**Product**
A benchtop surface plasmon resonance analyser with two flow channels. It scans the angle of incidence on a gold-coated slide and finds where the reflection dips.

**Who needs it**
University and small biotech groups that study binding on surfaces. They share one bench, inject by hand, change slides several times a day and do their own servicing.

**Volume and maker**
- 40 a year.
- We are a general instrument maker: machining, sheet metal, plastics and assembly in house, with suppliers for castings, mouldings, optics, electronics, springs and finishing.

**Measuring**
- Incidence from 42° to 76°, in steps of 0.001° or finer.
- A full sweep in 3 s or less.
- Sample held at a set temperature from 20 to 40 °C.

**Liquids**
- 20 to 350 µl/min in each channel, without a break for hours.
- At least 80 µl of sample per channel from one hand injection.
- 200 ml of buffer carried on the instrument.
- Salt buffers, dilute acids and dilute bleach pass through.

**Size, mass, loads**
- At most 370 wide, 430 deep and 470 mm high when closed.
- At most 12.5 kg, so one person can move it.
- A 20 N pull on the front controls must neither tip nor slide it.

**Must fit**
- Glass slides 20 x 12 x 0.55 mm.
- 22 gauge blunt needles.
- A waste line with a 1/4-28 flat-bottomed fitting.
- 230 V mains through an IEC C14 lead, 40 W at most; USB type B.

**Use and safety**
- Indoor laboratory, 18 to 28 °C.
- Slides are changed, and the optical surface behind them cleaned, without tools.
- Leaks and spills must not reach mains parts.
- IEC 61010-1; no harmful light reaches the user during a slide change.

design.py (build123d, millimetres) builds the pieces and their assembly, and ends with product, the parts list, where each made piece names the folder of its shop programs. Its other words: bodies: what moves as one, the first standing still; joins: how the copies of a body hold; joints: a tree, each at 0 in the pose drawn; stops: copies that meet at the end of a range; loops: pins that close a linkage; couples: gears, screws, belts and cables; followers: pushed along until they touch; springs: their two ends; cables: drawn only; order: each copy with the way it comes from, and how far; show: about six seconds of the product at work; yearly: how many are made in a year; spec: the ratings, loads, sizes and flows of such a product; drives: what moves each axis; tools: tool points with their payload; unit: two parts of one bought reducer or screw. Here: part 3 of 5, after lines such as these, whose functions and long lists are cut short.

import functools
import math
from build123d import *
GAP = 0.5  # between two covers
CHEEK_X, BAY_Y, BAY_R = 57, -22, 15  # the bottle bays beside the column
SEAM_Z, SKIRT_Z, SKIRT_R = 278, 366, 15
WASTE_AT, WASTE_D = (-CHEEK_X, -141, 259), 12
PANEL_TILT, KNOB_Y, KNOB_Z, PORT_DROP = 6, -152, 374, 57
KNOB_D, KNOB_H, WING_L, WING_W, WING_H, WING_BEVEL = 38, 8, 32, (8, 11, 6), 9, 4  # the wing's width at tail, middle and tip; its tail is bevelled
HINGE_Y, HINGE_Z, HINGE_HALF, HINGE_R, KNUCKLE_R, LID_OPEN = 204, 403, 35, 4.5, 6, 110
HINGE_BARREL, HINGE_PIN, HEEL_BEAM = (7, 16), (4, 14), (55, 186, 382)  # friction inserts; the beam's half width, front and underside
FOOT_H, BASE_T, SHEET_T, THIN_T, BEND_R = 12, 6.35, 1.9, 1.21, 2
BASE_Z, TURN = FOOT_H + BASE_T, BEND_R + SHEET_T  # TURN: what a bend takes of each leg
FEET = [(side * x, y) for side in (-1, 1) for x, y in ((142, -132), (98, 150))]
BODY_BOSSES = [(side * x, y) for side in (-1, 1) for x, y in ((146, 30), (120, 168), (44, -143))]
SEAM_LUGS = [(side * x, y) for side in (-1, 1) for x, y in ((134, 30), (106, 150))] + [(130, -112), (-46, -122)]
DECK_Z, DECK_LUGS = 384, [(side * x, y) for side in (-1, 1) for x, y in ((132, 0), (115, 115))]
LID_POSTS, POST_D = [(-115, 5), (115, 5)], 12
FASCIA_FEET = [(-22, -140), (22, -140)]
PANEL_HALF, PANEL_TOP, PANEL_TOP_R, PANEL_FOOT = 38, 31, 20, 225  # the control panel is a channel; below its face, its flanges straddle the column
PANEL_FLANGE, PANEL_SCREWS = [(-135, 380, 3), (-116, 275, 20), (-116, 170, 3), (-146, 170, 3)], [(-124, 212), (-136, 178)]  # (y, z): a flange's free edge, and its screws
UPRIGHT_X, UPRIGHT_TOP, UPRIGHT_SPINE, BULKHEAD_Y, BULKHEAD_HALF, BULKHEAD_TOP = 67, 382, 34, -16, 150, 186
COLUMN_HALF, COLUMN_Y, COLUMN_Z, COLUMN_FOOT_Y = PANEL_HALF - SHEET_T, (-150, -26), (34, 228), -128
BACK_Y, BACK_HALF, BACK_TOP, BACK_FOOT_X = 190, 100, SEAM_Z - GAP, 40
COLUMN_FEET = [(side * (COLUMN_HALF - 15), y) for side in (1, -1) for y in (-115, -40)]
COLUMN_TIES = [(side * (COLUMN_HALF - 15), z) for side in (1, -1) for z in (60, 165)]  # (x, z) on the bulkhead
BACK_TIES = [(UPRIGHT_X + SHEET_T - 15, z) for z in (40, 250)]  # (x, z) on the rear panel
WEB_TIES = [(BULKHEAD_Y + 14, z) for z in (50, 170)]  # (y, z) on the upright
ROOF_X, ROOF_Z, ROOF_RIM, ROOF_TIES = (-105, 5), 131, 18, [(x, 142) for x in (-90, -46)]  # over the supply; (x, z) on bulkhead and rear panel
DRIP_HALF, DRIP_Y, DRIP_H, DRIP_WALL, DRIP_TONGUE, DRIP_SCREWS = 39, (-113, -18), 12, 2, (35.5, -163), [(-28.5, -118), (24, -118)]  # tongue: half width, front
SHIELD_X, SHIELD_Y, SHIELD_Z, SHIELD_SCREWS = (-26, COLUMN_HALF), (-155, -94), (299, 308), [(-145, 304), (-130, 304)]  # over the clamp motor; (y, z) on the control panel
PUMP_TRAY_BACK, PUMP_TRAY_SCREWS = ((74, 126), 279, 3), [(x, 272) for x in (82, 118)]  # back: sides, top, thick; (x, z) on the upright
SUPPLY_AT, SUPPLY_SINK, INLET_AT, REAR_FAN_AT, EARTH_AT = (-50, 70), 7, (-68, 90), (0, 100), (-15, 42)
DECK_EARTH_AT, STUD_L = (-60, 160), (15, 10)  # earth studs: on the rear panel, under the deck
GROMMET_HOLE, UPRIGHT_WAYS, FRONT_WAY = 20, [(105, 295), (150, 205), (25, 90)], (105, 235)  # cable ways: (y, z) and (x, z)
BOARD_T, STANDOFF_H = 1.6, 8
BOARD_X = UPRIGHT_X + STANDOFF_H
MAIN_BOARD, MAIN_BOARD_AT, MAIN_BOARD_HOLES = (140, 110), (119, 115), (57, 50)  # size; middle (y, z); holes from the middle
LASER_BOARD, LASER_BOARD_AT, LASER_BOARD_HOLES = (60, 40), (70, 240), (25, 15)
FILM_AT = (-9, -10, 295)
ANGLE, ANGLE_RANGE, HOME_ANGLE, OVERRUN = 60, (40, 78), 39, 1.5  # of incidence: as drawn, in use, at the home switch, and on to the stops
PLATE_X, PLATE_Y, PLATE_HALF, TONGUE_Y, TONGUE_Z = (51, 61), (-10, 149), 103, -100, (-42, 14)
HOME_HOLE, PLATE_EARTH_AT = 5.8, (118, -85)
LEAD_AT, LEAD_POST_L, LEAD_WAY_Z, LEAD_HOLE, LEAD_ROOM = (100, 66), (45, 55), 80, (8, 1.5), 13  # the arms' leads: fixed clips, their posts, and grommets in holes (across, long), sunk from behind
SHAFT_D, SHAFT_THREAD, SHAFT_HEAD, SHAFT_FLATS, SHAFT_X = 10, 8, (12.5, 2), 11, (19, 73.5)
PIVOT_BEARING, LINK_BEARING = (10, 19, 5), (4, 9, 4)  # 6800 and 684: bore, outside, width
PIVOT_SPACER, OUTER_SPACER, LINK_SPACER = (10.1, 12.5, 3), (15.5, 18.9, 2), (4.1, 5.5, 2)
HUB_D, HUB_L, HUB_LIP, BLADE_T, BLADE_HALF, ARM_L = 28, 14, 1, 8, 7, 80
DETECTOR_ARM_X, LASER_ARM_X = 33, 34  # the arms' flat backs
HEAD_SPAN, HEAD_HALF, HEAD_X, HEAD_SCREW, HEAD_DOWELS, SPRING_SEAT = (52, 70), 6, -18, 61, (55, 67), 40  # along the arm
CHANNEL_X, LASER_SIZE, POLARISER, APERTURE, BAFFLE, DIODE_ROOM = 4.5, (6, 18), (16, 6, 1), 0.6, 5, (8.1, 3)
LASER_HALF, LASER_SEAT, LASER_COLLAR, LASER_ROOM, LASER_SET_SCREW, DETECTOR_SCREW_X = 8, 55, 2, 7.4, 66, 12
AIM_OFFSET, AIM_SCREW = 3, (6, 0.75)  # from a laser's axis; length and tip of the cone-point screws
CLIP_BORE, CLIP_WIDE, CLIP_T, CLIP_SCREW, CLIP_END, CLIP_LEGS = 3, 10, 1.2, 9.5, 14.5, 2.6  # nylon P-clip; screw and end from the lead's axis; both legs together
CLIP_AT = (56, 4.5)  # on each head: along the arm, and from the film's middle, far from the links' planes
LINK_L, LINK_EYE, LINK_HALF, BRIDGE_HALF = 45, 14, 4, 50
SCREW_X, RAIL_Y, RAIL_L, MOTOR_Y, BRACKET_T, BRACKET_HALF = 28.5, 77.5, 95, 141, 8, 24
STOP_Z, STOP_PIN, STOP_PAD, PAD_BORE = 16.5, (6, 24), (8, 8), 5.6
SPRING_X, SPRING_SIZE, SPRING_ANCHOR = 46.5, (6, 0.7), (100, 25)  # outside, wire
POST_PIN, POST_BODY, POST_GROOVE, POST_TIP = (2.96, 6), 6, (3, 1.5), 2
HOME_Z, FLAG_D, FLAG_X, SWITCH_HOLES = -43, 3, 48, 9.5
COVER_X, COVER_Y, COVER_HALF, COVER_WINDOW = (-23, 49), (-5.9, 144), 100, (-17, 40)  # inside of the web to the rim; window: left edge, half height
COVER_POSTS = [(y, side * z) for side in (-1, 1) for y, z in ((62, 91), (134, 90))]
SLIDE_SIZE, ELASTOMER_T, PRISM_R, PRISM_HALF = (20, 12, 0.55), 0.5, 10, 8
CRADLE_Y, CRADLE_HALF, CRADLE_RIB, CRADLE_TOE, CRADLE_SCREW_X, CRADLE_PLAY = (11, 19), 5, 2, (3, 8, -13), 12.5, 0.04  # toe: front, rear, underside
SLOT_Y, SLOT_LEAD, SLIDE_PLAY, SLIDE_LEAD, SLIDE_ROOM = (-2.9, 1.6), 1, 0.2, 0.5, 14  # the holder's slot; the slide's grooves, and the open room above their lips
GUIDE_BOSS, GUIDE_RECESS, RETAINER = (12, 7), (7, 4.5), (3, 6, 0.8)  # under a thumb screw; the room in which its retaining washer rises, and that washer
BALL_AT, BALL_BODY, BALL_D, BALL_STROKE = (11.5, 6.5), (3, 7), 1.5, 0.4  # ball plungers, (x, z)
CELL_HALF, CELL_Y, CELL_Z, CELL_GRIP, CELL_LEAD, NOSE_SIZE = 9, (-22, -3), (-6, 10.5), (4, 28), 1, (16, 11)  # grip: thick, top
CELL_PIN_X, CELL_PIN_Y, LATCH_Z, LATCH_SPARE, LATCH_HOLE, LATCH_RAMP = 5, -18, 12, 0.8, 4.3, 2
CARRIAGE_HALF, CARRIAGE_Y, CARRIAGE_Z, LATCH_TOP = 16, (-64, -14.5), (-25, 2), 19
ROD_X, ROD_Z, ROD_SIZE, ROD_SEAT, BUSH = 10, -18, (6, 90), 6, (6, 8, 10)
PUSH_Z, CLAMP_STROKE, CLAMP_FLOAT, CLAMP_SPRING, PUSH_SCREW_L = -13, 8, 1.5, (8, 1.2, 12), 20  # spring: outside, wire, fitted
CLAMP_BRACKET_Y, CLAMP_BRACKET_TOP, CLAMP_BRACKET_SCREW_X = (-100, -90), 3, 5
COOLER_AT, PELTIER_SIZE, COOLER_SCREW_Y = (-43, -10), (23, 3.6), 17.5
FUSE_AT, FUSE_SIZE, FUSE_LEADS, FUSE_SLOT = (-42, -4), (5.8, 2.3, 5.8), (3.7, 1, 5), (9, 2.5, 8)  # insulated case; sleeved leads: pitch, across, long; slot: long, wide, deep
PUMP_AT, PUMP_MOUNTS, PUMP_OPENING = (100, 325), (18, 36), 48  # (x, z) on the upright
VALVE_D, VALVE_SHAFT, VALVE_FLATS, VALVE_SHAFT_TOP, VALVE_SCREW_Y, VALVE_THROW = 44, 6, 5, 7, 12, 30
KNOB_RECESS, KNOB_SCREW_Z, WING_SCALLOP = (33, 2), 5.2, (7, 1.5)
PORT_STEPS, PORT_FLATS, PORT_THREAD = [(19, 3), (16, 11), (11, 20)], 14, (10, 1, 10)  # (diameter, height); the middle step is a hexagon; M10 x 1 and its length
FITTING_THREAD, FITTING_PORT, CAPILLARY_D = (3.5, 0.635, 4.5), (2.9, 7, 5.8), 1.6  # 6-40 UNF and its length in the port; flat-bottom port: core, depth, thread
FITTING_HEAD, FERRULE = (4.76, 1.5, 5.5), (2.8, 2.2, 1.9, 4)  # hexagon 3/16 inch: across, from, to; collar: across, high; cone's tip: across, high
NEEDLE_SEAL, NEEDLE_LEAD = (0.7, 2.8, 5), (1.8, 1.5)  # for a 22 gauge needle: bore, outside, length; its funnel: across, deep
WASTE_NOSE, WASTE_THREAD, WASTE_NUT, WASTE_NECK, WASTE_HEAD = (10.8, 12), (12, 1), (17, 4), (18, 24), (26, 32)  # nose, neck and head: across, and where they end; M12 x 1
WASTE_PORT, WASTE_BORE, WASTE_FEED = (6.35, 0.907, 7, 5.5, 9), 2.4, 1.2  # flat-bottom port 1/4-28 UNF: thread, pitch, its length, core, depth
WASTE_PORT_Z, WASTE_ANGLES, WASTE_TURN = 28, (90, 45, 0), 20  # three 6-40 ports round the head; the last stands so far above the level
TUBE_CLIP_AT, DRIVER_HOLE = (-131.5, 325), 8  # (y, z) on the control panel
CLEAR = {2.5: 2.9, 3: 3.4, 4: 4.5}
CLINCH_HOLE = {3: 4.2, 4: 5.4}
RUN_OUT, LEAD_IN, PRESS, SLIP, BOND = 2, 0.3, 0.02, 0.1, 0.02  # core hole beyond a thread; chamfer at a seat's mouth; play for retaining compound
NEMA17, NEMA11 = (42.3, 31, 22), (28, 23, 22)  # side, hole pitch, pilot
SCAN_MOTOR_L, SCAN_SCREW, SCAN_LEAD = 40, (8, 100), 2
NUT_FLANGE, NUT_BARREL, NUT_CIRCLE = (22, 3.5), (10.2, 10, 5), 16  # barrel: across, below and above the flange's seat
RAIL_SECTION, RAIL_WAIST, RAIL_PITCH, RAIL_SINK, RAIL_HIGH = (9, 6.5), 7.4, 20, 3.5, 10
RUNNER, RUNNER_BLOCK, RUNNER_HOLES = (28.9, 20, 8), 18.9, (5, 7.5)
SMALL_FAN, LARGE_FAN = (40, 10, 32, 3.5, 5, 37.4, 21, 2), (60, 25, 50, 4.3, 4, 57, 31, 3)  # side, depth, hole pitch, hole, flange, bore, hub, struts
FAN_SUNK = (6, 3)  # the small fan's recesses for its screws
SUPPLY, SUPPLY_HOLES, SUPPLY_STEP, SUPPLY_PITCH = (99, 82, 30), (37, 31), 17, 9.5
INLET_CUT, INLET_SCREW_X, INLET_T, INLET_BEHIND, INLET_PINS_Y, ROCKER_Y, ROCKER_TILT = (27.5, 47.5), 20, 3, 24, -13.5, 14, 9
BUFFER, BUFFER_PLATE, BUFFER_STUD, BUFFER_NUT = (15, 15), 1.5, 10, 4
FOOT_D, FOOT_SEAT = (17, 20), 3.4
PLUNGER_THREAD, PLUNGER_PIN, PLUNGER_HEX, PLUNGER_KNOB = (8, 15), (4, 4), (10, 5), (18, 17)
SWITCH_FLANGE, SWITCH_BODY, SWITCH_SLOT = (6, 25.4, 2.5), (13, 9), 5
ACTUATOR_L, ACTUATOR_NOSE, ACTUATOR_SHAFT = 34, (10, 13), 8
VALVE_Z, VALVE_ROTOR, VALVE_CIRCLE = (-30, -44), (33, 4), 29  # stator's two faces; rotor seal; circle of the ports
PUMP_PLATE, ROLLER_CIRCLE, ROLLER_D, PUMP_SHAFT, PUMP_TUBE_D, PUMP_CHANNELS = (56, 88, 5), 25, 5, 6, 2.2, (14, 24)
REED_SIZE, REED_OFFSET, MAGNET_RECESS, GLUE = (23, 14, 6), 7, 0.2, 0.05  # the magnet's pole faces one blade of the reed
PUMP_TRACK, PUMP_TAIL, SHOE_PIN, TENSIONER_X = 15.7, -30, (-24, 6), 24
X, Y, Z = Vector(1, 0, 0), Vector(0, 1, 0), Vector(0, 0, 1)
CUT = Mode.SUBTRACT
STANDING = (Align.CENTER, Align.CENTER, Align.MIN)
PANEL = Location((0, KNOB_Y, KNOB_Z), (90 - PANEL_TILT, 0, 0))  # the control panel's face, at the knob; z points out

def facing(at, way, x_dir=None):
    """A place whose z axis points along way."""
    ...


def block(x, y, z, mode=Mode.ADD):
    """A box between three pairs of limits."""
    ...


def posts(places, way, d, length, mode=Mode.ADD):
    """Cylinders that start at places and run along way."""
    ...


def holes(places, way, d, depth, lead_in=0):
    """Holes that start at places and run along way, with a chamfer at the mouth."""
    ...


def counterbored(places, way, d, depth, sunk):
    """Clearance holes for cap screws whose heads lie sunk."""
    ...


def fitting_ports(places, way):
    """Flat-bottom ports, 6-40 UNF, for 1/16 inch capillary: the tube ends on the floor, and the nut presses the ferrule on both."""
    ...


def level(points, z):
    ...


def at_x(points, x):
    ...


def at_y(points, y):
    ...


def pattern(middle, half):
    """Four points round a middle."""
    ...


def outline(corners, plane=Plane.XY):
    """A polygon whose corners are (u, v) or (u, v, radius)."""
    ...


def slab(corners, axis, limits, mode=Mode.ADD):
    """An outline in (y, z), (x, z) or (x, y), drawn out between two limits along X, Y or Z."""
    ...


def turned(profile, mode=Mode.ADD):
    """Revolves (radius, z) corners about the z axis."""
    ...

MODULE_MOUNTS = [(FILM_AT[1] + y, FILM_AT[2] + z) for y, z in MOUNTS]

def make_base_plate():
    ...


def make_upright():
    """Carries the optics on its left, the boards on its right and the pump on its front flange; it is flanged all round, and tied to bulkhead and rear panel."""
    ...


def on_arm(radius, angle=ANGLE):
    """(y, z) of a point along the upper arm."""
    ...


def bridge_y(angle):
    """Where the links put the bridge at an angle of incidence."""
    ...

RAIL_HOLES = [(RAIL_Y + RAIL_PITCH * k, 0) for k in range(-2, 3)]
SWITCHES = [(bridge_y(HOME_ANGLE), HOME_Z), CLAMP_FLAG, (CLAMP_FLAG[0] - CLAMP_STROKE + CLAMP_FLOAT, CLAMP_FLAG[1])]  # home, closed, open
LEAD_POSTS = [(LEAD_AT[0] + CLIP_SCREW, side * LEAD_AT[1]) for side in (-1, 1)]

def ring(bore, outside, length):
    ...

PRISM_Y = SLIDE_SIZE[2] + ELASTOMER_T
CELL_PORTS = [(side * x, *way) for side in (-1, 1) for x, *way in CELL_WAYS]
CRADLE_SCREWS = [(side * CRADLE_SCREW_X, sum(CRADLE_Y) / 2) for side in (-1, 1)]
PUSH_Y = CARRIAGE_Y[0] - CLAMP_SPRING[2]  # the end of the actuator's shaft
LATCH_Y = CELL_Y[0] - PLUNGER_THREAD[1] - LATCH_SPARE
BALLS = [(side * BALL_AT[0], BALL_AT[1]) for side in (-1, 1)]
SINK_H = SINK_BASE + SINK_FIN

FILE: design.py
# ---- Fluidics
def make_injector_knob():
    top, tail, middle, tip = GAP + KNOB_H, *[w / 2 for w in WING_W]
    with BuildPart() as knob:
        posts([(0, 0, GAP)], Z, KNOB_D, KNOB_H)
        chamfer(knob.edges().group_by(Axis.Z)[-1], GAP)
        slab([(-WING_L / 2, -tail, 1), (0, -middle, 10), (WING_L / 2, -tip, 1), (WING_L / 2, tip, 1), (0, middle, 10), (-WING_L / 2, tail, 1)], Z, (top, top + WING_H))
        posts([(0, -WING_W[1], top + WING_H + WING_SCALLOP[0] - WING_SCALLOP[1])], Y, 2 * WING_SCALLOP[0], 2 * WING_W[1], CUT)
        slab([(-WING_L / 2, top + WING_H - WING_BEVEL), (WING_BEVEL - WING_L / 2, top + WING_H), (-WING_L / 2, top + WING_H)], Y, (-middle, middle), CUT)
        holes([(0, 0, 0)], Z, *KNOB_RECESS)  # over the valve's screws
        holes([(0, 0, 0)], Z, VALVE_SHAFT + SLIP, VALVE_SHAFT_TOP)
        for side in (-1, 1):  # two M3 set screws on the shaft's flats
            holes([(0, side * KNOB_D / 2, KNOB_SCREW_Z)], -side * Y, CLEAR[3], KNOB_D / 2 - VALVE_FLATS / 2 - 8)
            holes([(0, 0, KNOB_SCREW_Z)], side * Y, 3, KNOB_D / 2)
    return knob.part


def make_needle_port():
    """Guides a 22 gauge needle into a PTFE seal, which the capillary's ferrule squeezes from behind; the sample touches only seal and capillary."""
    thread, pitch, length = PORT_THREAD
    (collar, collar_z), (body, body_z), (nose, top) = PORT_STEPS
    with BuildPart() as port:
        turned([(0, -length), (thread / 2 - pitch, -length), (thread / 2, pitch - length), (thread / 2, -1.6), (thread / 2 - 0.8, -1.6), (thread / 2 - 0.8, 0), (collar / 2, 0),
                (collar / 2, collar_z), (body / 2, collar_z), (body / 2, body_z - 1), (body / 2 - 1, body_z), (nose / 2, body_z), (nose / 2, top - GAP), (nose / 2 - GAP, top), (0, top)])
        with BuildSketch(Plane.XY.offset(collar_z)):
            Circle(collar / 2)
            RegularPolygon(PORT_FLATS / 2, 6, major_radius=False, mode=CUT)
        extrude(amount=body_z - collar_z, mode=CUT)
        holes([(0, 0, top)], -Z, CAPILLARY_D, top + length, 1.5)
        fitting_ports([(0, 0, -length)], Z)
        holes([(0, 0, -length)], Z, FITTING_PORT[0], FITTING_PORT[1] + NEEDLE_SEAL[2])
    return port.part


WASTE_PORTS = [Rot(0, 0, angle) * facing((WASTE_HEAD[0] / 2, 0, WASTE_PORT_Z), X) for angle in WASTE_ANGLES]
WASTE_SEAT = CHEEK_X - COLUMN_HALF  # from its nose to the shoulder that lies on the control panel's flange


def make_waste_outlet():
    """A manifold in the control panel's flange, with its nose in the cheek's hole. Three capillaries are sealed in its head by nut and ferrule, over the drip tray;
    the neck keeps a weep off the flange. The waste line screws into its nose."""
    (nose, nose_z), (thread, pitch), (neck, neck_z), (head, end), (port, _, threaded, core, deep) = WASTE_NOSE, WASTE_THREAD, WASTE_NECK, WASTE_HEAD, WASTE_PORT
    relief = WASTE_SEAT - 1.6
    with BuildPart() as outlet:
        turned([(0, 0), (nose / 2 - GAP, 0), (nose / 2, GAP), (nose / 2, nose_z), (thread / 2, nose_z + (thread - nose) / 2), (thread / 2, relief), (thread / 2 - 0.8, relief),
                (thread / 2 - 0.8, WASTE_SEAT), (neck / 2, WASTE_SEAT), (neck / 2, neck_z), (head / 2, neck_z), (head / 2, end), (0, end)])
        holes([(0, 0, 0)], Z, port, threaded)  # 1/4-28 UNF, flat-bottomed, for a 1/8 inch tube fitting
        holes([(0, 0, 0)], Z, core, deep)
        holes([(0, 0, 0)], Z, WASTE_BORE, WASTE_PORT_Z + WASTE_FEED / 2)
        for mouth in WASTE_PORTS:
            fitting_ports([mouth.position], -Plane(mouth).z_dir)
            holes([mouth.position], -Plane(mouth).z_dir, WASTE_FEED, head / 2)
    return outlet.part


# ---- Standard parts
CAP_HEAD = {2.5: (4.5, 2), 3: (5.5, 2.5), 4: (7, 3)}  # ISO 4762: head, key
BUTTON_HEAD = {3: (5.7, 1.65, 2), 4: (7.6, 2.2, 2.5)}  # ISO 7380: head, height, key
NUT = {4: (7, 3.2), 8: (13, 6.8)}  # ISO 4032: across flats, height
LOCK_NUT_H, LOCK_WASHER = {4: 5, 8: 9.2}, (4.6, 7.6, 0.9)  # ISO 10511; DIN 127 B, M4
WASHER = {3: (3.2, 7, 0.5), 4: (4.3, 9, 0.8), 8: (8.4, 16, 1.6)}  # ISO 7089
CLINCH = {3: (6.3, 1.5), 4: (7.9, 2)}
SUNK_HEAD = (6.72, 1.86)  # ISO 10642, M3
RING_T = 0.75  # crimp ring terminal


def hexagon(flats, z, length, mode=Mode.ADD):
    return extrude(Pos(0, 0, z) * Face(Wire.make_polygon([at.position for at in PolarLocations(flats / math.sqrt(3), 6)])), length, dir=Z, mode=mode)


def shank(d, length):
    return [(0, -length), (0.38 * d, -length), (d / 2, 0.12 * d - length), (d / 2, 0)]


@functools.cache
def make_cap_screw(d, length):
    head, key = CAP_HEAD[d]
    with BuildPart() as screw:
        turned(shank(d, length) + [(head / 2, 0), (head / 2, 0.9 * d), (head / 2 - 0.08 * d, d), (0, d)])
        hexagon(key, d / 2, d, CUT)
    return screw.part


@functools.cache
def make_button_screw(d, length):
    head, high, key = BUTTON_HEAD[d]
    with BuildPart() as screw:
        turned(shank(d, length) + [(head / 2, 0), (head / 2, 0.15 * high), (0.42 * head, 0.7 * high, 0.4 * d), (0.2 * head, high), (0, high)])
        hexagon(key, 0.4 * high, high, CUT)
    return screw.part


def make_countersunk_screw(length):
    with BuildPart() as screw:
        turned(shank(3, length)[:-1] + [(1.5, -SUNK_HEAD[1]), (SUNK_HEAD[0] / 2, 0), (0, 0)])
        hexagon(2, -1.1, 2, CUT)
    return screw.part


def make_set_screw(length):
    with BuildPart() as screw:
        turned(shank(3, length) + [(0, 0)])
        hexagon(1.5, -0.39 * length, length, CUT)
    return screw.part


def make_aiming_screw():
    """ISO 4027, M3."""
    length, tip = AIM_SCREW
    with BuildPart() as screw:
        turned([(0, -length), (tip / 2, -length), (1.5, 1.5 - tip / 2 - length), (1.5, 0), (0, 0)])
        hexagon(1.5, -2, length, CUT)
    return screw.part


def make_shoulder_screw(length):
    """Shoulder 4, thread M3 x 7."""
    with BuildPart() as screw:
        turned([(0, -7), (1.2, -7), (1.5, -6.7), (1.5, -1.5), (1.1, -1.5), (1.1, 0), (1.88, 0), (2, 0.12), (2, length - 1), (1.88, length - 1), (1.88, length),
                (3.5, length), (3.5, length + 2.72), (3.22, length + 3), (0, length + 3)])
        hexagon(2, length + 1.5, 2, CUT)
    return screw.part


def make_nut(d, flats, high):
    with BuildPart() as nut:
        hexagon(flats, 0, high)
        turned([(d / 2, 0), (flats / 2, 0), (0.58 * flats, 0.045 * flats), (0.58 * flats, high - 0.045 * flats), (flats / 2, high), (d / 2, high)], Mode.INTERSECT)
    return nut.part


def make_lock_nut(d):
    flats, high = NUT[d]
    with BuildPart() as nut:
        add(make_nut(d, flats, high))
        turned([(d / 2, high), (0.47 * flats, high), (0.4 * flats, LOCK_NUT_H[d]), (d / 2, LOCK_NUT_H[d])])
    return nut.part


def make_washer(d):
    return ring(*WASHER[d])


def make_lock_washer():
    """Pressed flat."""
    with BuildPart() as washer:
        add(ring(*LOCK_WASHER))
        block((0, LOCK_WASHER[1]), (-0.15, 0.15), (0, LOCK_WASHER[2]), CUT)
    return washer.part


@functools.cache
def make_dowel(d, length):
    with BuildPart() as pin:
        Cylinder(d / 2, length, align=STANDING)
        chamfer(pin.edges().filter_by(GeomType.CIRCLE), 0.1 * d)
    return pin.part


def make_hinge_barrel():
    """Knurled; the spring clips inside it grip the pin."""
    return ring(HINGE_PIN[0], *HINGE_BARREL)


def make_hinge_pin():
    return make_dowel(HINGE_PIN[0], HINGE_BARREL[1] + GAP + HINGE_PIN[1])


@functools.cache
def make_insert(d, length):
    with BuildPart() as insert:
        posts([(0, 0, 0)], -Z, d + 1, length)
        holes([(0, 0, 0)], -Z, d, length)
    return insert.part


@functools.cache
def make_clinch_nut(d):
    body, high = CLINCH[d]
    with BuildPart() as nut:
        turned([(d / 2, -0.9), (CLINCH_HOLE[d] / 2, -0.9), (CLINCH_HOLE[d] / 2, 0), (body / 2, 0), (body / 2, high), (d / 2, high)])
    return nut.part


def make_clinch_standoff():
    return ring(3, CLINCH_HOLE[3], STANDOFF_H)


def make_earth_stud(length):
    with BuildPart() as stud:
        turned([(0, 0), (2, 0), (2, length - 0.5), (1.5, length), (0, length)])
    return stud.part


def hexagon_post(length, tapped_to):
    """Hexagon standoff M4, male and female."""
    with BuildPart() as post:
        hexagon(7, 0, length)
        turned(shank(4, 8) + [(0, 0)])
        holes([(0, 0, length)], -Z, 4, tapped_to)
    return post.part


def make_cover_post():
    return hexagon_post(PLATE_X[0] - COVER_X[0], 10)


def make_lead_post(length):
    return hexagon_post(length, 8)


def make_thumb_screw():
    """DIN 464, M3 x 10."""
    head, disc, high, collar, length = 12, 2.5, 7.5, 6, 10
    with BuildPart() as screw:
        turned(shank(3, length) + [(collar / 2, 0), (collar / 2, high - disc), (head / 2 - 0.3, high - disc), (head / 2, high - disc + 0.3), (head / 2, high - 0.3), (head / 2 - 0.3, high), (0, high)])
        with Locations((0, 0, high - disc / 2)), PolarLocations(head / 2, 34):
            Box(0.6, 0.6, disc, rotation=(0, 0, 45), mode=CUT)  # straight knurl
    return screw.part


def make_retainer():
    """Grips the thumb screw's thread."""
    return ring(*RETAINER)


def race(bearing):
    """The diameter at which a bearing's two rings meet."""
    return bearing[0] + 0.32 * (bearing[1] - bearing[0])


def make_inner_ring(bearing):
    return ring(bearing[0], race(bearing), bearing[2])


def make_outer_ring(bearing):
    """With its balls and recessed shields."""
    inside, shield, outside, wide = race(bearing) / 2 + 0.1, 0.405 * bearing[1], bearing[1] / 2, bearing[2]
    with BuildPart() as outer:
        turned([(inside, 0.1), (shield, 0.1), (shield, 0), (outside - 0.3, 0), (outside, 0.3), (outside, wide - 0.3), (outside - 0.3, wide), (shield, wide), (shield, wide - 0.1), (inside, wide - 0.1)])
    return outer.part


def make_wave_washer():
    def wave(d):
        return Edge.make_spline([(d / 2 * math.cos(a), d / 2 * math.sin(a), 0.375 * (1 + math.cos(3 * a))) for a in (math.radians(10 * k) for k in range(36))], periodic=True)
    with BuildPart() as washer:
        extrude(Face.make_surface_from_curves(wave(15.3), wave(18.6)), 0.25, dir=Z)
    return washer.part


def make_bush():
    """Wrapped, lined with PTFE."""
    bore, outside, length = BUSH[0] / 2 + 0.02, BUSH[1] / 2, BUSH[2]
    with BuildPart() as bush:
        turned([(bore, 0.2), (bore + 0.2, 0), (outside - 0.2, 0), (outside, 0.6), (outside, length - 0.6), (outside - 0.2, length), (bore + 0.2, length), (bore, length - 0.2)])
    return bush.part


def make_magnet():
    with BuildPart() as magnet:
        Cylinder(3, 3, align=STANDING)
        chamfer(magnet.edges().filter_by(GeomType.CIRCLE), 0.15)
    return magnet.part


def make_grommet():
    bore, groove, lip = 7.5, GROMMET_HOLE / 2, 12.5
    with BuildPart() as grommet:
        turned([(bore, 2, 0.4), (lip, 2, 0.8), (lip, 0), (groove, 0), (groove, -2), (lip, -2), (lip, -4, 0.8), (bore, -4, 0.4)])
    return grommet.part


def make_lead_grommet():
    bore, groove, lip, thick, back = 2.5, LEAD_HOLE[0] / 2, 6, 1.8, -LEAD_HOLE[1]
    with BuildPart() as grommet:
        turned([(bore, thick, 0.36), (lip, thick, 0.72), (lip, 0), (groove, 0), (groove, back), (lip, back), (lip, back - thick, 0.72), (bore, back - thick, 0.36)])
    return grommet.part


def make_foot():
    with BuildPart() as foot:
        turned([(WASHER[4][0] / 2, 0), (FOOT_D[1] / 2, 0), (FOOT_D[0] / 2, -FOOT_H, 1.2), (4.5, -FOOT_H), (4.5, -FOOT_SEAT), (5.3, -FOOT_SEAT), (5.3, 1 - FOOT_SEAT), (WASHER[4][0] / 2, 1 - FOOT_SEAT)])
    return foot.part


def make_foot_washer():
    with BuildPart() as washer:
        posts([(0, 0, -FOOT_SEAT)], Z, 10.6, 1)
        holes([(0, 0, -FOOT_SEAT)], Z, WASHER[4][0], 1)
    return washer.part


def make_buffer_stud():
    with BuildPart() as plate:
        turned(shank(4, BUFFER_STUD) + [(BUFFER[0] / 2 - 0.3, 0), (BUFFER[0] / 2 - 0.3, BUFFER_PLATE), (0, BUFFER_PLATE)])
    return plate.part


def make_buffer_rubber():
    with BuildPart() as rubber:
        posts([(0, 0, BUFFER_PLATE)], Z, BUFFER[0], BUFFER[1] - 2 * BUFFER_PLATE)
        holes([(0, 0, BUFFER[1])], -Z, 6.28, BUFFER_NUT + 1.02)
    return rubber.part


def make_buffer_cap():
    top = [(0, 0, BUFFER[1])]
    with BuildPart() as plate:
        posts(top, -Z, BUFFER[0] - 0.6, BUFFER_PLATE)
        posts(top, -Z, 6.24, BUFFER_NUT + 1)
        holes(top, -Z, 4, BUFFER_NUT)
    return plate.part


def make_ring_terminal():
    with BuildPart() as terminal:
        Cylinder(4, RING_T, align=STANDING)
        block((0, 6.8), (-1.4, 1.4), (0, RING_T))
        holes([(0, 0, 0)], Z, WASHER[4][0], RING_T)
        posts([(6.2, 0, 1.65)], X, 3.3, 4.8)
        holes([(6.2, 0, 1.65)], X, 1.8, 4.8)
    return terminal.part


def make_terminal_sleeve():
    with BuildPart() as sleeve:
        posts([(7, 0, 1.65)], X, 4.3, 10)
        holes([(7, 0, 1.65)], X, 3.36, 10)
    return sleeve.part


def make_plunger_body():
    with BuildPart() as body:
        turned(shank(*PLUNGER_THREAD) + [(0, 0)])
        hexagon(PLUNGER_HEX[0], 0, PLUNGER_HEX[1])
        Cylinder(PLUNGER_PIN[0] / 2 + 0.03, 4 * PLUNGER_THREAD[1], mode=CUT)
    return body.part


def make_plunger_pin():
    tip, low, r, high = -PLUNGER_THREAD[1] - PLUNGER_PIN[1], PLUNGER_HEX[1] + 0.3, PLUNGER_KNOB[0] / 2, PLUNGER_KNOB[1]
    pin = PLUNGER_PIN[0] / 2
    with BuildPart() as plunger:
        turned([(0, tip), (pin - 0.3, tip), (pin, tip + 0.3), (pin, low), (0.62 * r, low), (0.62 * r, low + 0.35 * high, 5), (1.08 * r, low + 0.66 * high, 2), (0.5 * r, low + high, 8), (0, low + high)])
    return plunger.part


def make_ball_plunger():
    with BuildPart() as body:
        posts([(0, 0, 0)], -Z, *BALL_BODY)
        chamfer(body.edges().filter_by(GeomType.CIRCLE), 0.24)
        holes([(0, 0, 0)], -Z, BALL_D + SLIP, 0.6 * BALL_BODY[1])
        block((-BALL_BODY[0], BALL_BODY[0]), (-0.2, 0.2), (-BALL_BODY[1], 0.5 - BALL_BODY[1]), CUT)
    return body.part


def make_plunger_ball():
    with BuildPart() as ball:
        with Locations((0, 0, BALL_STROKE - BALL_D / 2)):
            Sphere(BALL_D / 2)
    return ball.part


def make_lead_clip():
    """Closed; the lead runs along y."""
    r, knee = (CLIP_BORE + CLIP_T) / 2, 1 + CLIP_T / 2  # to the middle of the band
    centre, upper = CLIP_T + CLIP_BORE / 2, CLIP_LEGS - CLIP_T / 2
    fall = math.degrees(math.asin((centre - upper - knee) / (r + knee)))
    reach = (r + knee) * math.cos(math.radians(fall))
    with BuildPart() as clip:
        with BuildLine(Plane.XZ) as path:
            Line((CLIP_END, CLIP_T / 2), (0, CLIP_T / 2))
            CenterArc((0, centre), r, -90, -270 - fall)
            CenterArc((reach, upper + knee), knee, 180 - fall, 90 + fall)
            Line((reach, upper), (CLIP_END, upper))
        with BuildSketch(Plane((CLIP_END, 0, CLIP_T / 2), Y, -X)):
            Rectangle(CLIP_WIDE, CLIP_T)
        sweep(path=path.line)
        holes([(CLIP_SCREW, 0, 0)], Z, 4.4, CLIP_LEGS)
        fillet(clip.edges().filter_by(Axis.Z).group_by(Axis.X)[-1], 0.4 * CLIP_WIDE)
    return clip.part


# ---- Bought units
def motor_block(side, z):
    """A slice of a stepper motor, with its corners cut off."""
    half, cut = side / 2, side / 10
    return slab([(u * a, v * b) for u, v, order in ((1, 1, 1), (-1, 1, -1), (-1, -1, 1), (1, -1, -1)) for a, b in ((half, half - cut), (half - cut, half))[::order]], Z, z)


def make_scan_motor_caps():
    side, pitch, pilot = NEMA17
    with BuildPart() as caps:
        motor_block(side, (-8, 0))
        motor_block(side, (-SCAN_MOTOR_L, 9 - SCAN_MOTOR_L))
        posts([(0, 0, 0)], Z, pilot, 2)
        holes([(0, 0, 2)], -Z, SCAN_SCREW[0] + 0.2, 9)
        holes(level(pattern((0, 0), [pitch / 2] * 2), 0), -Z, 3, 4.5)
        holes(level(pattern((0, 0), [pitch / 2] * 2), -SCAN_MOTOR_L), Z, 5.6, 1.2)
        block((-8, 8), (-side / 2, 6 - side / 2), (3 - SCAN_MOTOR_L, 8 - SCAN_MOTOR_L), CUT)  # socket for the leads' plug
        posts([(2 * k - 5, 6 - side / 2, 5.5 - SCAN_MOTOR_L) for k in range(6)], -Y, 0.6, 5.2)
    return caps.part


def make_scan_motor_stator():
    with BuildPart() as stator:
        motor_block(NEMA17[0], (9 - SCAN_MOTOR_L, -8))
    return stator.part


def make_scan_screw():
    with BuildPart() as screw:
        posts([(0, 0, -6.8)], Z, SCAN_SCREW[0], SCAN_SCREW[1] + 6.8)
        chamfer(screw.edges().group_by(Axis.Z)[-1], 0.8)
    return screw.part


def make_scan_nut():
    barrel, below, above = NUT_BARREL
    with BuildPart() as nut:
        posts([(0, 0, -below)], Z, barrel, below + above)
        posts([(0, 0, 0)], Z, *NUT_FLANGE)
        holes([at.position for at in PolarLocations(NUT_CIRCLE / 2, 4)], Z, 3.5, NUT_FLANGE[1])
        holes([(0, 0, -below)], Z, SCAN_SCREW[0] + SLIP, below + above)
    return nut.part


def rail_section(play):
    wide, waist, high = RAIL_SECTION[0] / 2 + play, RAIL_WAIST / 2 + play, RAIL_SECTION[1]
    half = [(wide, -play), (wide, 0.45 * high), (waist, 0.58 * high), (waist, 0.68 * high), (wide, 0.8 * high), (wide, 0.95 * high + play), (wide - 0.05 * high, high + play)]
    return half + [(-y, z) for y, z in reversed(half)]


def make_rail():
    screws = [(y - RAIL_Y, 0, RAIL_SECTION[1]) for y, _ in RAIL_HOLES]
    with BuildPart() as rail:
        slab(rail_section(0), X, (-RAIL_L / 2, RAIL_L / 2))
        counterbored(screws, -Z, 3, RAIL_SECTION[1], RAIL_SINK)
    return rail.part


def make_runner():
    length, wide, high = RUNNER
    with BuildPart() as runner:
        block((-RUNNER_BLOCK / 2, RUNNER_BLOCK / 2), (-wide / 2, wide / 2), (RAIL_HIGH - high, RAIL_HIGH))
        block((-length / 2, length / 2), (0.3 - wide / 2, wide / 2 - 0.3), (RAIL_HIGH - high, RAIL_HIGH - 0.4))  # end caps
        slab(rail_section(0.15), X, (-length, length), CUT)
        holes(level(pattern((0, 0), RUNNER_HOLES), RAIL_HIGH), -Z, 3, 3)
    return runner.part


def make_fan_frame(fan):
    side, depth, pitch, hole, rim, bore, hub, strut = fan
    with BuildPart() as frame:
        with BuildSketch(Plane.XY, Plane.XY.offset(depth - rim)):
            RectangleRounded(side, side, 0.42 * (side - pitch))
        extrude(amount=rim)
        Cylinder(side / 2 - 0.2, depth, align=STANDING)
        Cylinder(bore / 2, depth, align=STANDING, mode=CUT)
        Cylinder(hub / 2, strut, align=STANDING)
        with PolarLocations((bore + hub) / 4, 3, -90):
            Box((bore - hub) / 2 + 1.5, 3.8, strut, align=STANDING)
        holes(level(pattern((0, 0), [pitch / 2] * 2), 0), Z, hole, depth)
        if fan == SMALL_FAN:
            holes(level(pattern((0, 0), [pitch / 2] * 2), depth), -Z, *FAN_SUNK)
    return frame.part


def make_fan_rotor(fan):
    side, depth, *_, bore, hub, strut = fan
    low, high, tip = strut + 0.4, depth - 0.5, bore / 2 - 0.012 * side - 0.1
    with BuildPart(mode=Mode.PRIVATE) as blade:
        for r, lean in ((hub / 2 - 2, 55), (tip + 2, 38)):
            c, s = math.cos(math.radians(lean)), math.sin(math.radians(lean))
            half = min(0.45 * (high - low - 0.8) / s, 0.42 * r / c)
            with BuildSketch(Plane((r, 0, (low + high) / 2), (0, c, s), X)):
                with BuildLine():
                    ThreePointArc((-half, 0), (0, 0.14 * half + 0.8), (half, 0))
                    ThreePointArc((half, 0), (0, 0.14 * half), (-half, 0))
                make_face()
        loft()
        posts([(0, 0, low)], Z, 2 * tip, high - low, Mode.INTERSECT)
    with BuildPart() as rotor:
        posts([(0, 0, low)], Z, hub, high - low)
        fillet(rotor.edges().group_by(Axis.Z)[-1], 0.04 * hub)
        with PolarLocations(0, 7):
            add(blade.part)
    return rotor.part


def make_fan_spacer():
    """Between the rear fan's two flanges."""
    return ring(WASHER[4][0], 7, LARGE_FAN[1] - 2 * LARGE_FAN[4])


SUPPLY_TERMINALS = [(SUPPLY[0] / 2 - SUPPLY_STEP / 2, 3 - SUPPLY[1] / 2 + (k + 0.5) * SUPPLY_PITCH, SUPPLY[2] - 13) for k in range(5)]  # L, N, earth, -V, +V


def make_power_supply():
    length, wide, high = SUPPLY
    edge, first, last = length / 2 - SUPPLY_STEP, SUPPLY_TERMINALS[0][1] - SUPPLY_PITCH / 2, SUPPLY_TERMINALS[-1][1] + SUPPLY_PITCH / 2
    with BuildPart() as supply:
        block((-length / 2, edge), (-wide / 2, wide / 2), (0, high))
        block((edge, length / 2), (-wide / 2, wide / 2), (0, 1.5))
        block((edge, length / 2 - 2), (first, last), (0, high - 13))
        for k in range(6):
            block((edge, length / 2 - 2), (first + k * SUPPLY_PITCH - 0.75, first + k * SUPPLY_PITCH + 0.75), (0, high - 5))
        posts(SUPPLY_TERMINALS, Z, 0.7 * SUPPLY_PITCH, 2.5)
        posts([(edge, wide / 2 - 5, high / 2)], X, 5, 4)  # trims the voltage
        with Locations((-SUPPLY_STEP / 2, 0, high)):
            with GridLocations(8, 8, 8, 8):
                Cylinder(2.5, 2, mode=CUT)
        holes(level(pattern((0, 0), SUPPLY_HOLES), 0), Z, 3, 2)
    return supply.part


def make_terminal_cover():
    end, top, y = SUPPLY[0] / 2, SUPPLY[2] - 0.5, (SUPPLY_TERMINALS[0][1] - 5.5, SUPPLY_TERMINALS[-1][1] + 5.5)
    with BuildPart() as cover:
        block((end - SUPPLY_STEP + 0.3, end), y, (top - 1.2, top))
        block((end - 1.2, end), y, (top - 7, top))
    return cover.part


INLET_PINS = [(-7, INLET_PINS_Y - 2), (7, INLET_PINS_Y - 2), (0, INLET_PINS_Y + 2)]
ROCKER_TABS = pattern((0, ROCKER_Y), (4, 3.5))


def make_mains_inlet():
    with BuildPart() as inlet:
        slab([(-15.5, -25.7, 2), (15.5, -25.7, 2), (INLET_SCREW_X + 5.3, 0, 5), (15.5, 25.7, 2), (-15.5, 25.7, 2), (-INLET_SCREW_X - 5.3, 0, 5)], Z, (0, INLET_T))
        with BuildSketch():
            RectangleRounded(INLET_CUT[0] - 0.4, INLET_CUT[1] - 0.4, 2.3)
        extrude(amount=-INLET_BEHIND)
        slab([(x, INLET_PINS_Y + y) for x, y in ((-12.3, -8.3), (12.3, -8.3), (12.3, 3.3), (7.3, 8.3), (-7.3, 8.3), (-12.3, 3.3))], Z, (INLET_T - 16.5, INLET_T), CUT)
        with Locations(*level(INLET_PINS, INLET_T - 17)):
            Box(2, 4, 15.5, align=STANDING)
        with Locations(*level(INLET_PINS + ROCKER_TABS, -INLET_BEHIND)):
            Box(0.8, 4.8, 16)
        with Locations((0, ROCKER_Y, INLET_T)):
            Box(19.2, 13, 18, mode=CUT)
        with Locations((-INLET_SCREW_X, 0, INLET_T), (INLET_SCREW_X, 0, INLET_T)):
            CounterSinkHole(CLEAR[3] / 2, SUNK_HEAD[0] / 2, INLET_T, 90)
        with BuildSketch(Plane.XY.offset(INLET_T)):  # the fuse drawer
            Rectangle(24, 8)
            Rectangle(23, 7, mode=CUT)
        extrude(amount=-1.5, mode=CUT)
    return inlet.part


def make_mains_rocker():
    with BuildPart() as rocker:
        slab([(-8.8, 3.2), (0, 1.8), (8.8, 3.2), (8.2, -3), (-8.2, -3)], Y, (-6.3, 6.3))
    return rocker.part


def make_slotted_switch():
    thick, wide, high = SWITCH_FLANGE
    x = (-thick / 2, thick / 2)
    with BuildPart() as switch:
        with BuildSketch():
            SlotOverall(wide, thick, rotation=90)
        extrude(amount=high)
        block(x, (-SWITCH_BODY[0] / 2, SWITCH_BODY[0] / 2), (0, SWITCH_BODY[1]))
        block(x, (-SWITCH_SLOT / 2, SWITCH_SLOT / 2), (high, SWITCH_BODY[1]), CUT)
        holes([(0, side * SWITCH_HOLES, 0) for side in (-1, 1)], Z, 3.2, high)
    return switch.part


def make_rod(d, length):
    """Anything bought that is a plain cylinder: guide rods, lasers, probes."""
    with BuildPart() as rod:
        Cylinder(d / 2, length, align=STANDING)
        chamfer(rod.edges().filter_by(GeomType.CIRCLE), min(LEAD_IN, length / 10))
    return rod.part


def make_laser():
    with BuildPart() as laser:
        add(make_rod(*LASER_SIZE))
        holes([(0, 0, 0)], Z, 3, 1)  # the lens lies behind this
    return laser.part


def make_plate(length, wide, thick):
    """Anything bought that is a plain slab: the slide, the elastomer, the polariser, the Peltier element, the reed switch."""
    with BuildPart() as plate:
        Box(length, wide, thick, align=STANDING)
    return plate.part


FUSE_TIPS = [(side * FUSE_LEADS[0] / 2, 0, FUSE_SIZE[2] + FUSE_LEADS[2]) for side in (-1, 1)]


def make_thermal_fuse():
    """Radial: both sleeved leads leave its insulated case at one end."""
    with BuildPart() as fuse:
        Box(*FUSE_SIZE, align=STANDING)
        posts(FUSE_TIPS, -Z, *FUSE_LEADS[1:])
    return fuse.part


def make_prism():
    """Half a cylinder, less the slide and the elastomer, so that its centre lies in the gold film."""
    with BuildPart() as prism:
        posts([(-PRISM_HALF, 0, 0)], X, 2 * PRISM_R, 2 * PRISM_HALF)
        block((-PRISM_HALF, PRISM_HALF), (-PRISM_R, PRISM_Y), (-PRISM_R, PRISM_R), CUT)
    return prism.part


def make_stop_pad():
    return ring(PAD_BORE, *STOP_PAD)


def make_needle_seal():
    bore, outside, length = NEEDLE_SEAL
    with BuildPart() as seal:
        turned([(NEEDLE_LEAD[0] / 2, 0), (outside / 2, 0), (outside / 2, length), (bore / 2, length), (bore / 2, NEEDLE_LEAD[1])])
    return seal.part


def make_actuator_body():
    """NEMA 11 stepper with a captive screw; the shaft slides in its nose without turning."""
    side, pitch, pilot = NEMA11
    with BuildPart() as body:
        motor_block(side, (-ACTUATOR_L, 0))
        posts([(0, 0, 0)], Z, pilot, 2)
        posts([(0, 0, 0)], Z, *ACTUATOR_NOSE)
        with BuildSketch(Plane.XY.offset(ACTUATOR_NOSE[1])):
            Circle(ACTUATOR_SHAFT / 2 + 0.05)
            Rectangle(ACTUATOR_SHAFT - 0.9, 2 * ACTUATOR_SHAFT, mode=Mode.INTERSECT)
        extrude(amount=-ACTUATOR_NOSE[1] - 10 - CLAMP_STROKE, mode=CUT)
        holes(level(pattern((0, 0), [pitch / 2] * 2), 0), -Z, 2.5, 3)
    return body.part


def make_actuator_shaft():
    tip = PUSH_Y - CLAMP_BRACKET_Y[0]
    with BuildPart() as shaft:
        with BuildSketch(Plane.XY.offset(-10)):
            Circle(ACTUATOR_SHAFT / 2)
            Rectangle(ACTUATOR_SHAFT - 1, 2 * ACTUATOR_SHAFT, mode=Mode.INTERSECT)
        extrude(amount=tip + 10)
        posts([(0, 0, tip)], -Z, ACTUATOR_SHAFT + 1, 2)  # seats the spring
        holes([(0, 0, tip)], -Z, 3, 8)
    return shaft.part


def sector(radii, angles, z, mode=Mode.ADD):
    """Part of a ring about the z axis."""
    section = Rot(0, 0, angles[0]) * outline([(radii[0], z[0]), (radii[1], z[0]), (radii[1], z[1]), (radii[0], z[1])], Plane.XZ)
    return revolve(section, Axis.Z, angles[1] - angles[0], mode=mode)


VALVE_PORTS = [(VALVE_CIRCLE / 2 * math.cos(a), VALVE_CIRCLE / 2 * math.sin(a)) for a in (math.radians(15 + VALVE_THROW * k) for k in range(12))]
VALVE_FLOOR = VALVE_Z[0] + VALVE_ROTOR[1]


def make_valve_body():
    with BuildPart() as body:
        posts([(0, 0, -SHEET_T)], -Z, VALVE_D, -VALVE_Z[0] - SHEET_T)
        chamfer(body.edges().group_by(Axis.Z)[-1], 1)
        holes([(0, 0, 0)], -Z, VALVE_SHAFT + SLIP, -VALVE_Z[0])
        holes([(0, 0, VALVE_Z[0])], Z, VALVE_ROTOR[0] + 1, VALVE_ROTOR[1] + SLIP)
        sector((7, 13), (-10, 10 + VALVE_THROW), (VALVE_FLOOR, VALVE_FLOOR + 4), CUT)  # the stop ring's gap
        holes([(0, side * VALVE_SCREW_Y, -SHEET_T) for side in (-1, 1)], -Z, 3, 6)
    return body.part


def make_valve_rotor():
    with BuildPart() as rotor:
        posts([(0, 0, VALVE_Z[0])], Z, *VALVE_ROTOR)
        posts([(0, 0, VALVE_FLOOR)], Z, VALVE_SHAFT, VALVE_SHAFT_TOP - VALVE_FLOOR)
        sector((8, 12), (-10, 10), (VALVE_FLOOR, VALVE_FLOOR + 3))
        for side in (-1, 1):
            block((-VALVE_SHAFT, VALVE_SHAFT), (side * VALVE_FLATS / 2, side * VALVE_SHAFT), (KNOB_RECESS[1], VALVE_SHAFT_TOP), CUT)
        for k in range(6):
            sector((VALVE_CIRCLE / 2 - 0.4, VALVE_CIRCLE / 2 + 0.4), (13 + 2 * VALVE_THROW * k, 17 + VALVE_THROW * (2 * k + 1)), (VALVE_Z[0], VALVE_Z[0] + 0.5), CUT)
    return rotor.part


def make_valve_stator():
    screws = [at.position + Z * VALVE_Z[1] for at in PolarLocations(VALVE_D / 2 - 2.9, 3, 90)]
    with BuildPart() as stator:
        posts([(0, 0, VALVE_Z[1])], Z, VALVE_D, VALVE_Z[0] - VALVE_Z[1])
        chamfer(stator.edges().group_by(Axis.Z)[0], GAP)
        posts(screws, -Z, 4.5, 2.5)
        holes([at - Z * 2.5 for at in screws], Z, 2.2, 1.3)
        fitting_ports(level(VALVE_PORTS, VALVE_Z[1]), Z)
        holes(level(VALVE_PORTS, VALVE_Z[0]), -Z, 0.8, VALVE_Z[0] - VALVE_Z[1])
    return stator.part


def make_ferrule():
    """Stands on the port's floor; its cone closes on the capillary."""
    collar, shoulder, tip, high = FERRULE
    with BuildPart() as ferrule:
        turned([(CAPILLARY_D / 2, 0), (collar / 2, 0), (collar / 2, shoulder), (tip / 2, high), (CAPILLARY_D / 2, high)])
    return ferrule.part


def make_fitting():
    """A hollow nut that a slotted socket key turns, over the capillary."""
    (d, _, length), (flats, neck, top), bore = FITTING_THREAD, FITTING_HEAD, CAPILLARY_D / 2 + 0.05
    with BuildPart() as fitting:
        turned([(0, -length), (FITTING_PORT[0] / 2, -length), (d / 2, LEAD_IN - length), (d / 2, neck), (0, neck)])
        hexagon(flats, neck, top - neck)
        holes([(0, 0, top)], -Z, 2 * bore, top + length)
        add(Pos(0, 0, -FITTING_PORT[1]) * make_ferrule(), mode=CUT)
    return fitting.part


PUMP_FRONT = PUMP_CHANNELS[1] + 9  # the rotor's outer bearing lies in a strap here
PUMP_TUBE_ENDS = [(side * PUMP_TRACK, PUMP_TAIL, z) for side in (-1, 1) for z in PUMP_CHANNELS]

def make_pump_body():
    wide, high, thick = PUMP_PLATE
    with BuildPart() as body:
        with BuildSketch():
            RectangleRounded(wide, high, 6)
        extrude(amount=thick)
        block((-21, 21), (PUMP_TAIL + 4, PUMP_TAIL + 10), (thick, PUMP_FRONT))  # holds the tubes' collars
        slab([(-9, PUMP_TAIL + 4), (9, PUMP_TAIL + 4), (6, 6, 5), (-6, 6, 5)], Z, (PUMP_FRONT, PUMP_FRONT + 4))
        posts([(*SHOE_PIN, thick)], Z, 4, PUMP_FRONT - thick)
        block((TENSIONER_X - 3, TENSIONER_X + 3), (-8, -2), (thick, PUMP_FRONT - 3))
        holes(level(pattern((0, 0), PUMP_MOUNTS), 0), Z, CLEAR[4], thick)
        holes([(0, 0, 0)], Z, PUMP_SHAFT + SLIP, PUMP_FRONT + 4)
        holes(PUMP_TUBE_ENDS, Y, PUMP_TUBE_D + 0.2, 12)
    return body.part


def make_pump_motor():
    """NEMA 17 stepper with a planetary gearbox."""
    with BuildPart() as motor:
        posts([(0, 0, 0)], -Z, 36, 27)
        motor_block(NEMA17[0], (-61, -27))
        holes([(0, 0, 0)], -Z, PUMP_SHAFT + SLIP, 10)
        block((-8, 8), (-NEMA17[0] / 2, 3 - NEMA17[0] / 2), (-59, -53), CUT)  # socket for the leads' plug
    return motor.part


def make_pump_rotor():
    inner, outer = PUMP_CHANNELS[0] - 5, PUMP_CHANNELS[1] + 5
    with BuildPart() as rotor:
        posts([(0, 0, -9.8)], Z, PUMP_SHAFT, PUMP_FRONT + 13.8)
        posts([(0, 0, inner - 3.8), (0, 0, outer)], Z, ROLLER_CIRCLE + 4, 3.8)
        posts([at.position + Z * inner for at in PolarLocations(ROLLER_CIRCLE / 2, 8)], Z, ROLLER_D, outer - inner)
    return rotor.part


def make_pump_shoe():
    inside = PUMP_TRACK + PUMP_TUBE_D / 2 - 0.3
    with BuildPart() as shoe:
        slab([(SHOE_PIN[0] - 4, SHOE_PIN[1] - 4, 3), (TENSIONER_X + 5, SHOE_PIN[1] - 4, 1), (TENSIONER_X + 5, 9, 1), (19, 9), (13, 23, 12), (-14, 23, 12), (SHOE_PIN[0] - 4, 9, 3)], Z, (-4, 4))
        Cylinder(inside, 8, mode=CUT)
        holes([(*SHOE_PIN, -4)], Z, 4 + SLIP, 8)
        holes([(TENSIONER_X, 0, 0)], Y, 3.4, 10)
    return shoe.part


def make_pump_tensioner():
    """Stud, sleeved spring and knurled nut."""
    with BuildPart() as tensioner:
        turned([(0, 0), (1.5, 0), (1.5, 11), (3.3, 11), (3.3, 22), (4.5, 22), (4.5, 27), (4, 27.5), (0, 27.5)])
    return tensioner.part


def make_pump_tube():
    """With a collar at each end."""
    ends = [(side * PUMP_TRACK, PUMP_TAIL, 0) for side in (-1, 1)]
    with BuildPart() as tube:
        revolve(Plane.XZ * Pos(PUMP_TRACK, 0) * Face(Wire.make_circle(PUMP_TUBE_D / 2), [Wire.make_circle(0.19)]), Axis.Z, 180)
        posts(ends, Y, PUMP_TUBE_D, -PUMP_TAIL)
        posts([Vector(end) + 2 * Y for end in ends], Y, 4.5, 2)
        holes(ends, Y, 0.38, -PUMP_TAIL)
    return tube.part


# ---- Places
def standing(points, way):
    return [facing(at, way) for at in points]


def driven(points, way, frame=Location()):
    """Places for screws that are driven in along way."""
    return [frame * facing(at, -way) for at in points]


def pin_place(x, y, z):
    """A link's pin, on the left face of an arm or of the bridge."""
    return MODULE * facing((x, y, z), -X, Y)


MODULE = Pos(*FILM_AT)
BRIDGE = MODULE * Pos(0, bridge_y(ANGLE), 0)
LASER_WAY, DETECTOR_WAY = (Vector(0, *on_arm(1, side * ANGLE)) for side in (-1, 1))
LASER_HEAD, DETECTOR_HEAD = MODULE * facing((0, 0, 0), X, LASER_WAY), MODULE * facing((0, 0, 0), -X, DETECTOR_WAY)
ARMS = [LASER_HEAD * Pos(0, 0, LASER_ARM_X), DETECTOR_HEAD * Pos(0, 0, -DETECTOR_ARM_X)]
BEARING_SEATS = [arm * Pos(0, 0, HUB_LIP + k * (PIVOT_BEARING[2] + PIVOT_SPACER[2])) for arm in ARMS for k in (0, 1)]
PIVOT_SPACERS = [MODULE * facing((SHAFT_X[0] + PIVOT_BEARING[2] + k * (PIVOT_BEARING[2] + PIVOT_SPACER[2]), 0, 0), X) for k in range(4)]
LINK_PINS = [pin_place(x, y, side * z) for side, x in ((-1, LASER_ARM_X), (1, DETECTOR_ARM_X - BLADE_T)) for y, z in (on_arm(ARM_L), (bridge_y(ANGLE), BRIDGE_HALF))]
LINKS = [facing(arm.position - X * (LINK_SPACER[2] - HUB_LIP), -X, (far.position - arm.position).normalized()) for arm, far in (LINK_PINS[:2], LINK_PINS[2:])]
HEAD_ENDS = [(ARMS[0], BLADE_T, -Z), (ARMS[1], 0, Z)]  # each arm, the face that its head's screws bear on, and their way
LASER_BORES = [LASER_HEAD * facing((LASER_SEAT, 0, side * CHANNEL_X), X) for side in (-1, 1)]
AIM_TOP = LASER_SIZE[0] / math.sqrt(2) - AIM_OFFSET + AIM_SCREW[1] / 2 + AIM_SCREW[0]  # where the cone points just touch the laser
DETECTOR = DETECTOR_HEAD * facing((HEAD_SPAN[1], 0, 0), X, -Z)
SPRING_ENDS = [[Vector(FILM_AT) + Vector(SPRING_X, y, side * z) for y, z in (on_arm(SPRING_SEAT), SPRING_ANCHOR)] for side in (-1, 1)]
SPRINGS = [facing(arm, far - arm) * Pos(0, 0, POST_GROOVE[0] / 2) for arm, far in SPRING_ENDS]
RAIL = MODULE * facing((PLATE_X[0], RAIL_Y, 0), -X, Y)
SCAN_MOTOR = MODULE * facing((SCREW_X, MOTOR_Y, 0), -Y, X)
SWITCH_PLACES = [MODULE * facing(at, -X, Y) for at in at_x(SWITCHES, PLATE_X[0])]
GASKETS = [MODULE * facing((PLATE_X[0], sum(COVER_Y) / 2, 0), -X, side * Y) for side in (-1, 1)]
ACTUATOR = MODULE * facing((0, CLAMP_BRACKET_Y[0], PUSH_Z), Y, X)
LATCH = MODULE * facing((0, LATCH_Y, LATCH_Z), -Y, X)
PELTIER = MODULE * facing((-CARRIAGE_HALF, *COOLER_AT), -X, Y)
SINK = PELTIER * Pos(0, 0, PELTIER_SIZE[1])
COOLER_FAN = SINK * Location((0, 0, SINK_H), 180)
CELL_MOUTHS = [MODULE * Pos(x, y, CELL_Z[1]) for x, y, *_ in CELL_PORTS]
PORT = PANEL * Pos(0, -PORT_DROP)
VALVE_MOUTHS = [PANEL * facing(at, -Z) for at in level(VALVE_PORTS, VALVE_Z[1])]
PORT_MOUTH = PORT * facing((0, 0, -PORT_THREAD[2]), -Z)
WASTE = facing(WASTE_AT, X, Y) * Rot(0, 0, WASTE_TURN)
WASTE_MOUTHS = [WASTE * mouth for mouth in WASTE_PORTS]
MOUTHS = VALVE_MOUTHS + [PORT_MOUTH] + CELL_MOUTHS + WASTE_MOUTHS
PUMP = facing((PUMP_AT[0], BULKHEAD_Y - BUFFER[1], PUMP_AT[1]), -Y, X)
BUFFERS = standing(at_x(MODULE_MOUNTS, UPRIGHT_X - BUFFER[1]), X) + standing(at_y(pattern(PUMP_AT, PUMP_MOUNTS), BULKHEAD_Y), -Y)
REAR_OUTSIDE = BACK_Y + SHEET_T
INLET = facing((INLET_AT[0], REAR_OUTSIDE, INLET_AT[1]), Y, -X)
REAR_FAN = facing((REAR_FAN_AT[0], BACK_Y, REAR_FAN_AT[1]), -Y, X)
EARTH, DECK_EARTH = facing((EARTH_AT[0], BACK_Y, EARTH_AT[1]), -Y, X), facing((*DECK_EARTH_AT, DECK_Z), -Z, X)
COVER_SEATS = [MODULE * facing(at, -X, Y) for at in at_x(COVER_POSTS, COVER_X[0] - THIN_T)]
PLATE_EARTH = MODULE * facing((PLATE_X[1], *PLATE_EARTH_AT), X, Y)
EARTH_SEATS = [EARTH, PLATE_EARTH, DECK_EARTH]  # each has a plain washer first
FIRST_TIER = WASHER[4][2] + RING_T + LOCK_WASHER[2] + NUT[4][1]  # the inlet's earth has a nut of its own
EARTH_RINGS = [seat * Location((0, 0, z + k * RING_T), turn) for seat, z, turns in (
    (EARTH, WASHER[4][2], [180]), (EARTH, FIRST_TIER, [-45, 0, 45]), (PLATE_EARTH, WASHER[4][2], [-90]), (DECK_EARTH, WASHER[4][2], [0])) for k, turn in enumerate(turns)]
EARTH_LOCKS = [EARTH_RINGS[k] * Pos(0, 0, RING_T) for k in (0, 3, 5, 4)]  # under three nuts and a screw
BALL_SEATS = [MODULE * place for place in standing(at_y(BALLS, SLOT_Y[1]), -Y)]
CLIPS = ([head * facing((CLIP_AT[0], half, CLIP_AT[1]), Y, Z) for head, half in ((LASER_HEAD, LASER_HALF), (DETECTOR_HEAD, HEAD_HALF))]
         + [MODULE * facing((PLATE_X[0] - length, LEAD_AT[0], z), -X, Y) for length, (_, z) in zip(LEAD_POST_L, LEAD_POSTS)] + [facing((-COLUMN_HALF, *TUBE_CLIP_AT), X, -Y)])
CLIP_SEATS = [clip * Pos(CLIP_SCREW, 0, CLIP_LEGS) for clip in CLIPS]
LEAD_POST_SEATS = driven(at_x(LEAD_POSTS, PLATE_X[0]), X, MODULE)
FUSE = MODULE * facing((CARRIAGE_HALF - FUSE_SLOT[2], *FUSE_AT), X, Y)
PRISM_SEATS = [MODULE * Pos(*at, CRADLE_HALF) for at in CRADLE_SCREWS]
MAIN, LASER_DRIVER = (facing((BOARD_X, *middle), X, Y) for middle in (MAIN_BOARD_AT, LASER_BOARD_AT))
COLUMN_NUTS = [standing(at_y(COLUMN_TIES[k:k + 2], BULKHEAD_Y - SHEET_T), -Y) + standing(level(COLUMN_FEET[k:k + 2], BASE_Z + SHEET_T), Z)
               + standing(at_x(PANEL_SCREWS, side * (COLUMN_HALF - SHEET_T)), -side * X) for k, side in ((0, 1), (2, -1))]
CLINCH_NUTS = (standing(at_y(BACK_TIES, BACK_Y - SHEET_T), -Y) + standing(at_y(pattern(PUMP_AT, PUMP_MOUNTS) + PUMP_TRAY_SCREWS, BULKHEAD_Y + SHEET_T), Y)
               + standing(level(DRIP_SCREWS, COLUMN_Z[1] - SHEET_T), -Z) + COLUMN_NUTS[0] + COLUMN_NUTS[1]
               + standing(at_x(WEB_TIES, UPRIGHT_X - SHEET_T), -X) + standing(at_y(ROOF_TIES, BULKHEAD_Y + SHEET_T + THIN_T), Y) + standing(at_y(ROOF_TIES, BACK_Y - THIN_T), -Y)
               + [CLIPS[4] * facing((CLIP_SCREW, 0, -SHEET_T), -Z)])
TIES = (driven(at_y(COLUMN_TIES, BULKHEAD_Y + SHEET_T) + at_y(BACK_TIES + ROOF_TIES, REAR_OUTSIDE), -Y) + driven(at_y(ROOF_TIES, BULKHEAD_Y), Y)
        + driven(at_x(WEB_TIES, UPRIGHT_X + SHEET_T), -X) + driven(at_y(PUMP_TRAY_SCREWS, BULKHEAD_Y - PUMP_TRAY_BACK[2]), Y) + driven(at_x(SHIELD_SCREWS, PANEL_HALF), -X))
HINGES = [facing((side * (HINGE_HALF + GAP + HINGE_BARREL[1]), HINGE_Y, HINGE_Z), -side * X) for side in (-1, 1)]
REED = facing((LID_POSTS[0][0], LID_POSTS[0][1] + REED_OFFSET, DECK_Z), -Z, Y)
BODY_INSERTS = sorted(standing(level(BODY_BOSSES, BASE_Z), -Z) + standing(level(SEAM_LUGS, SEAM_Z), Z), key=lambda place: place.position.X > 0)
INSERTS = standing(level(DECK_LUGS, DECK_Z), Z) + standing(level(FASCIA_FEET, BASE_Z), -Z) + standing(at_x(SHIELD_SCREWS, SHIELD_X[1]), X)
GROMMETS = standing(at_x(UPRIGHT_WAYS, UPRIGHT_X), -X) + standing(at_y([FRONT_WAY], BULKHEAD_Y), -Y)

if __name__ == "__main__":
    assembly = Compound(children=[
        Location() * make_base_plate(),  # Base plate-1
        *[Pos(*at, FOOT_H) * make_foot() for at in FEET],  # Foot
        *[Pos(*at, FOOT_H) * make_foot_washer() for at in FEET],  # Foot washer
        *[place * make_cap_screw(4, 8) for place in driven(level(FEET, FOOT_H - FOOT_SEAT), Z)],  # Foot screw
        Location() * make_upright(),  # Upright-1
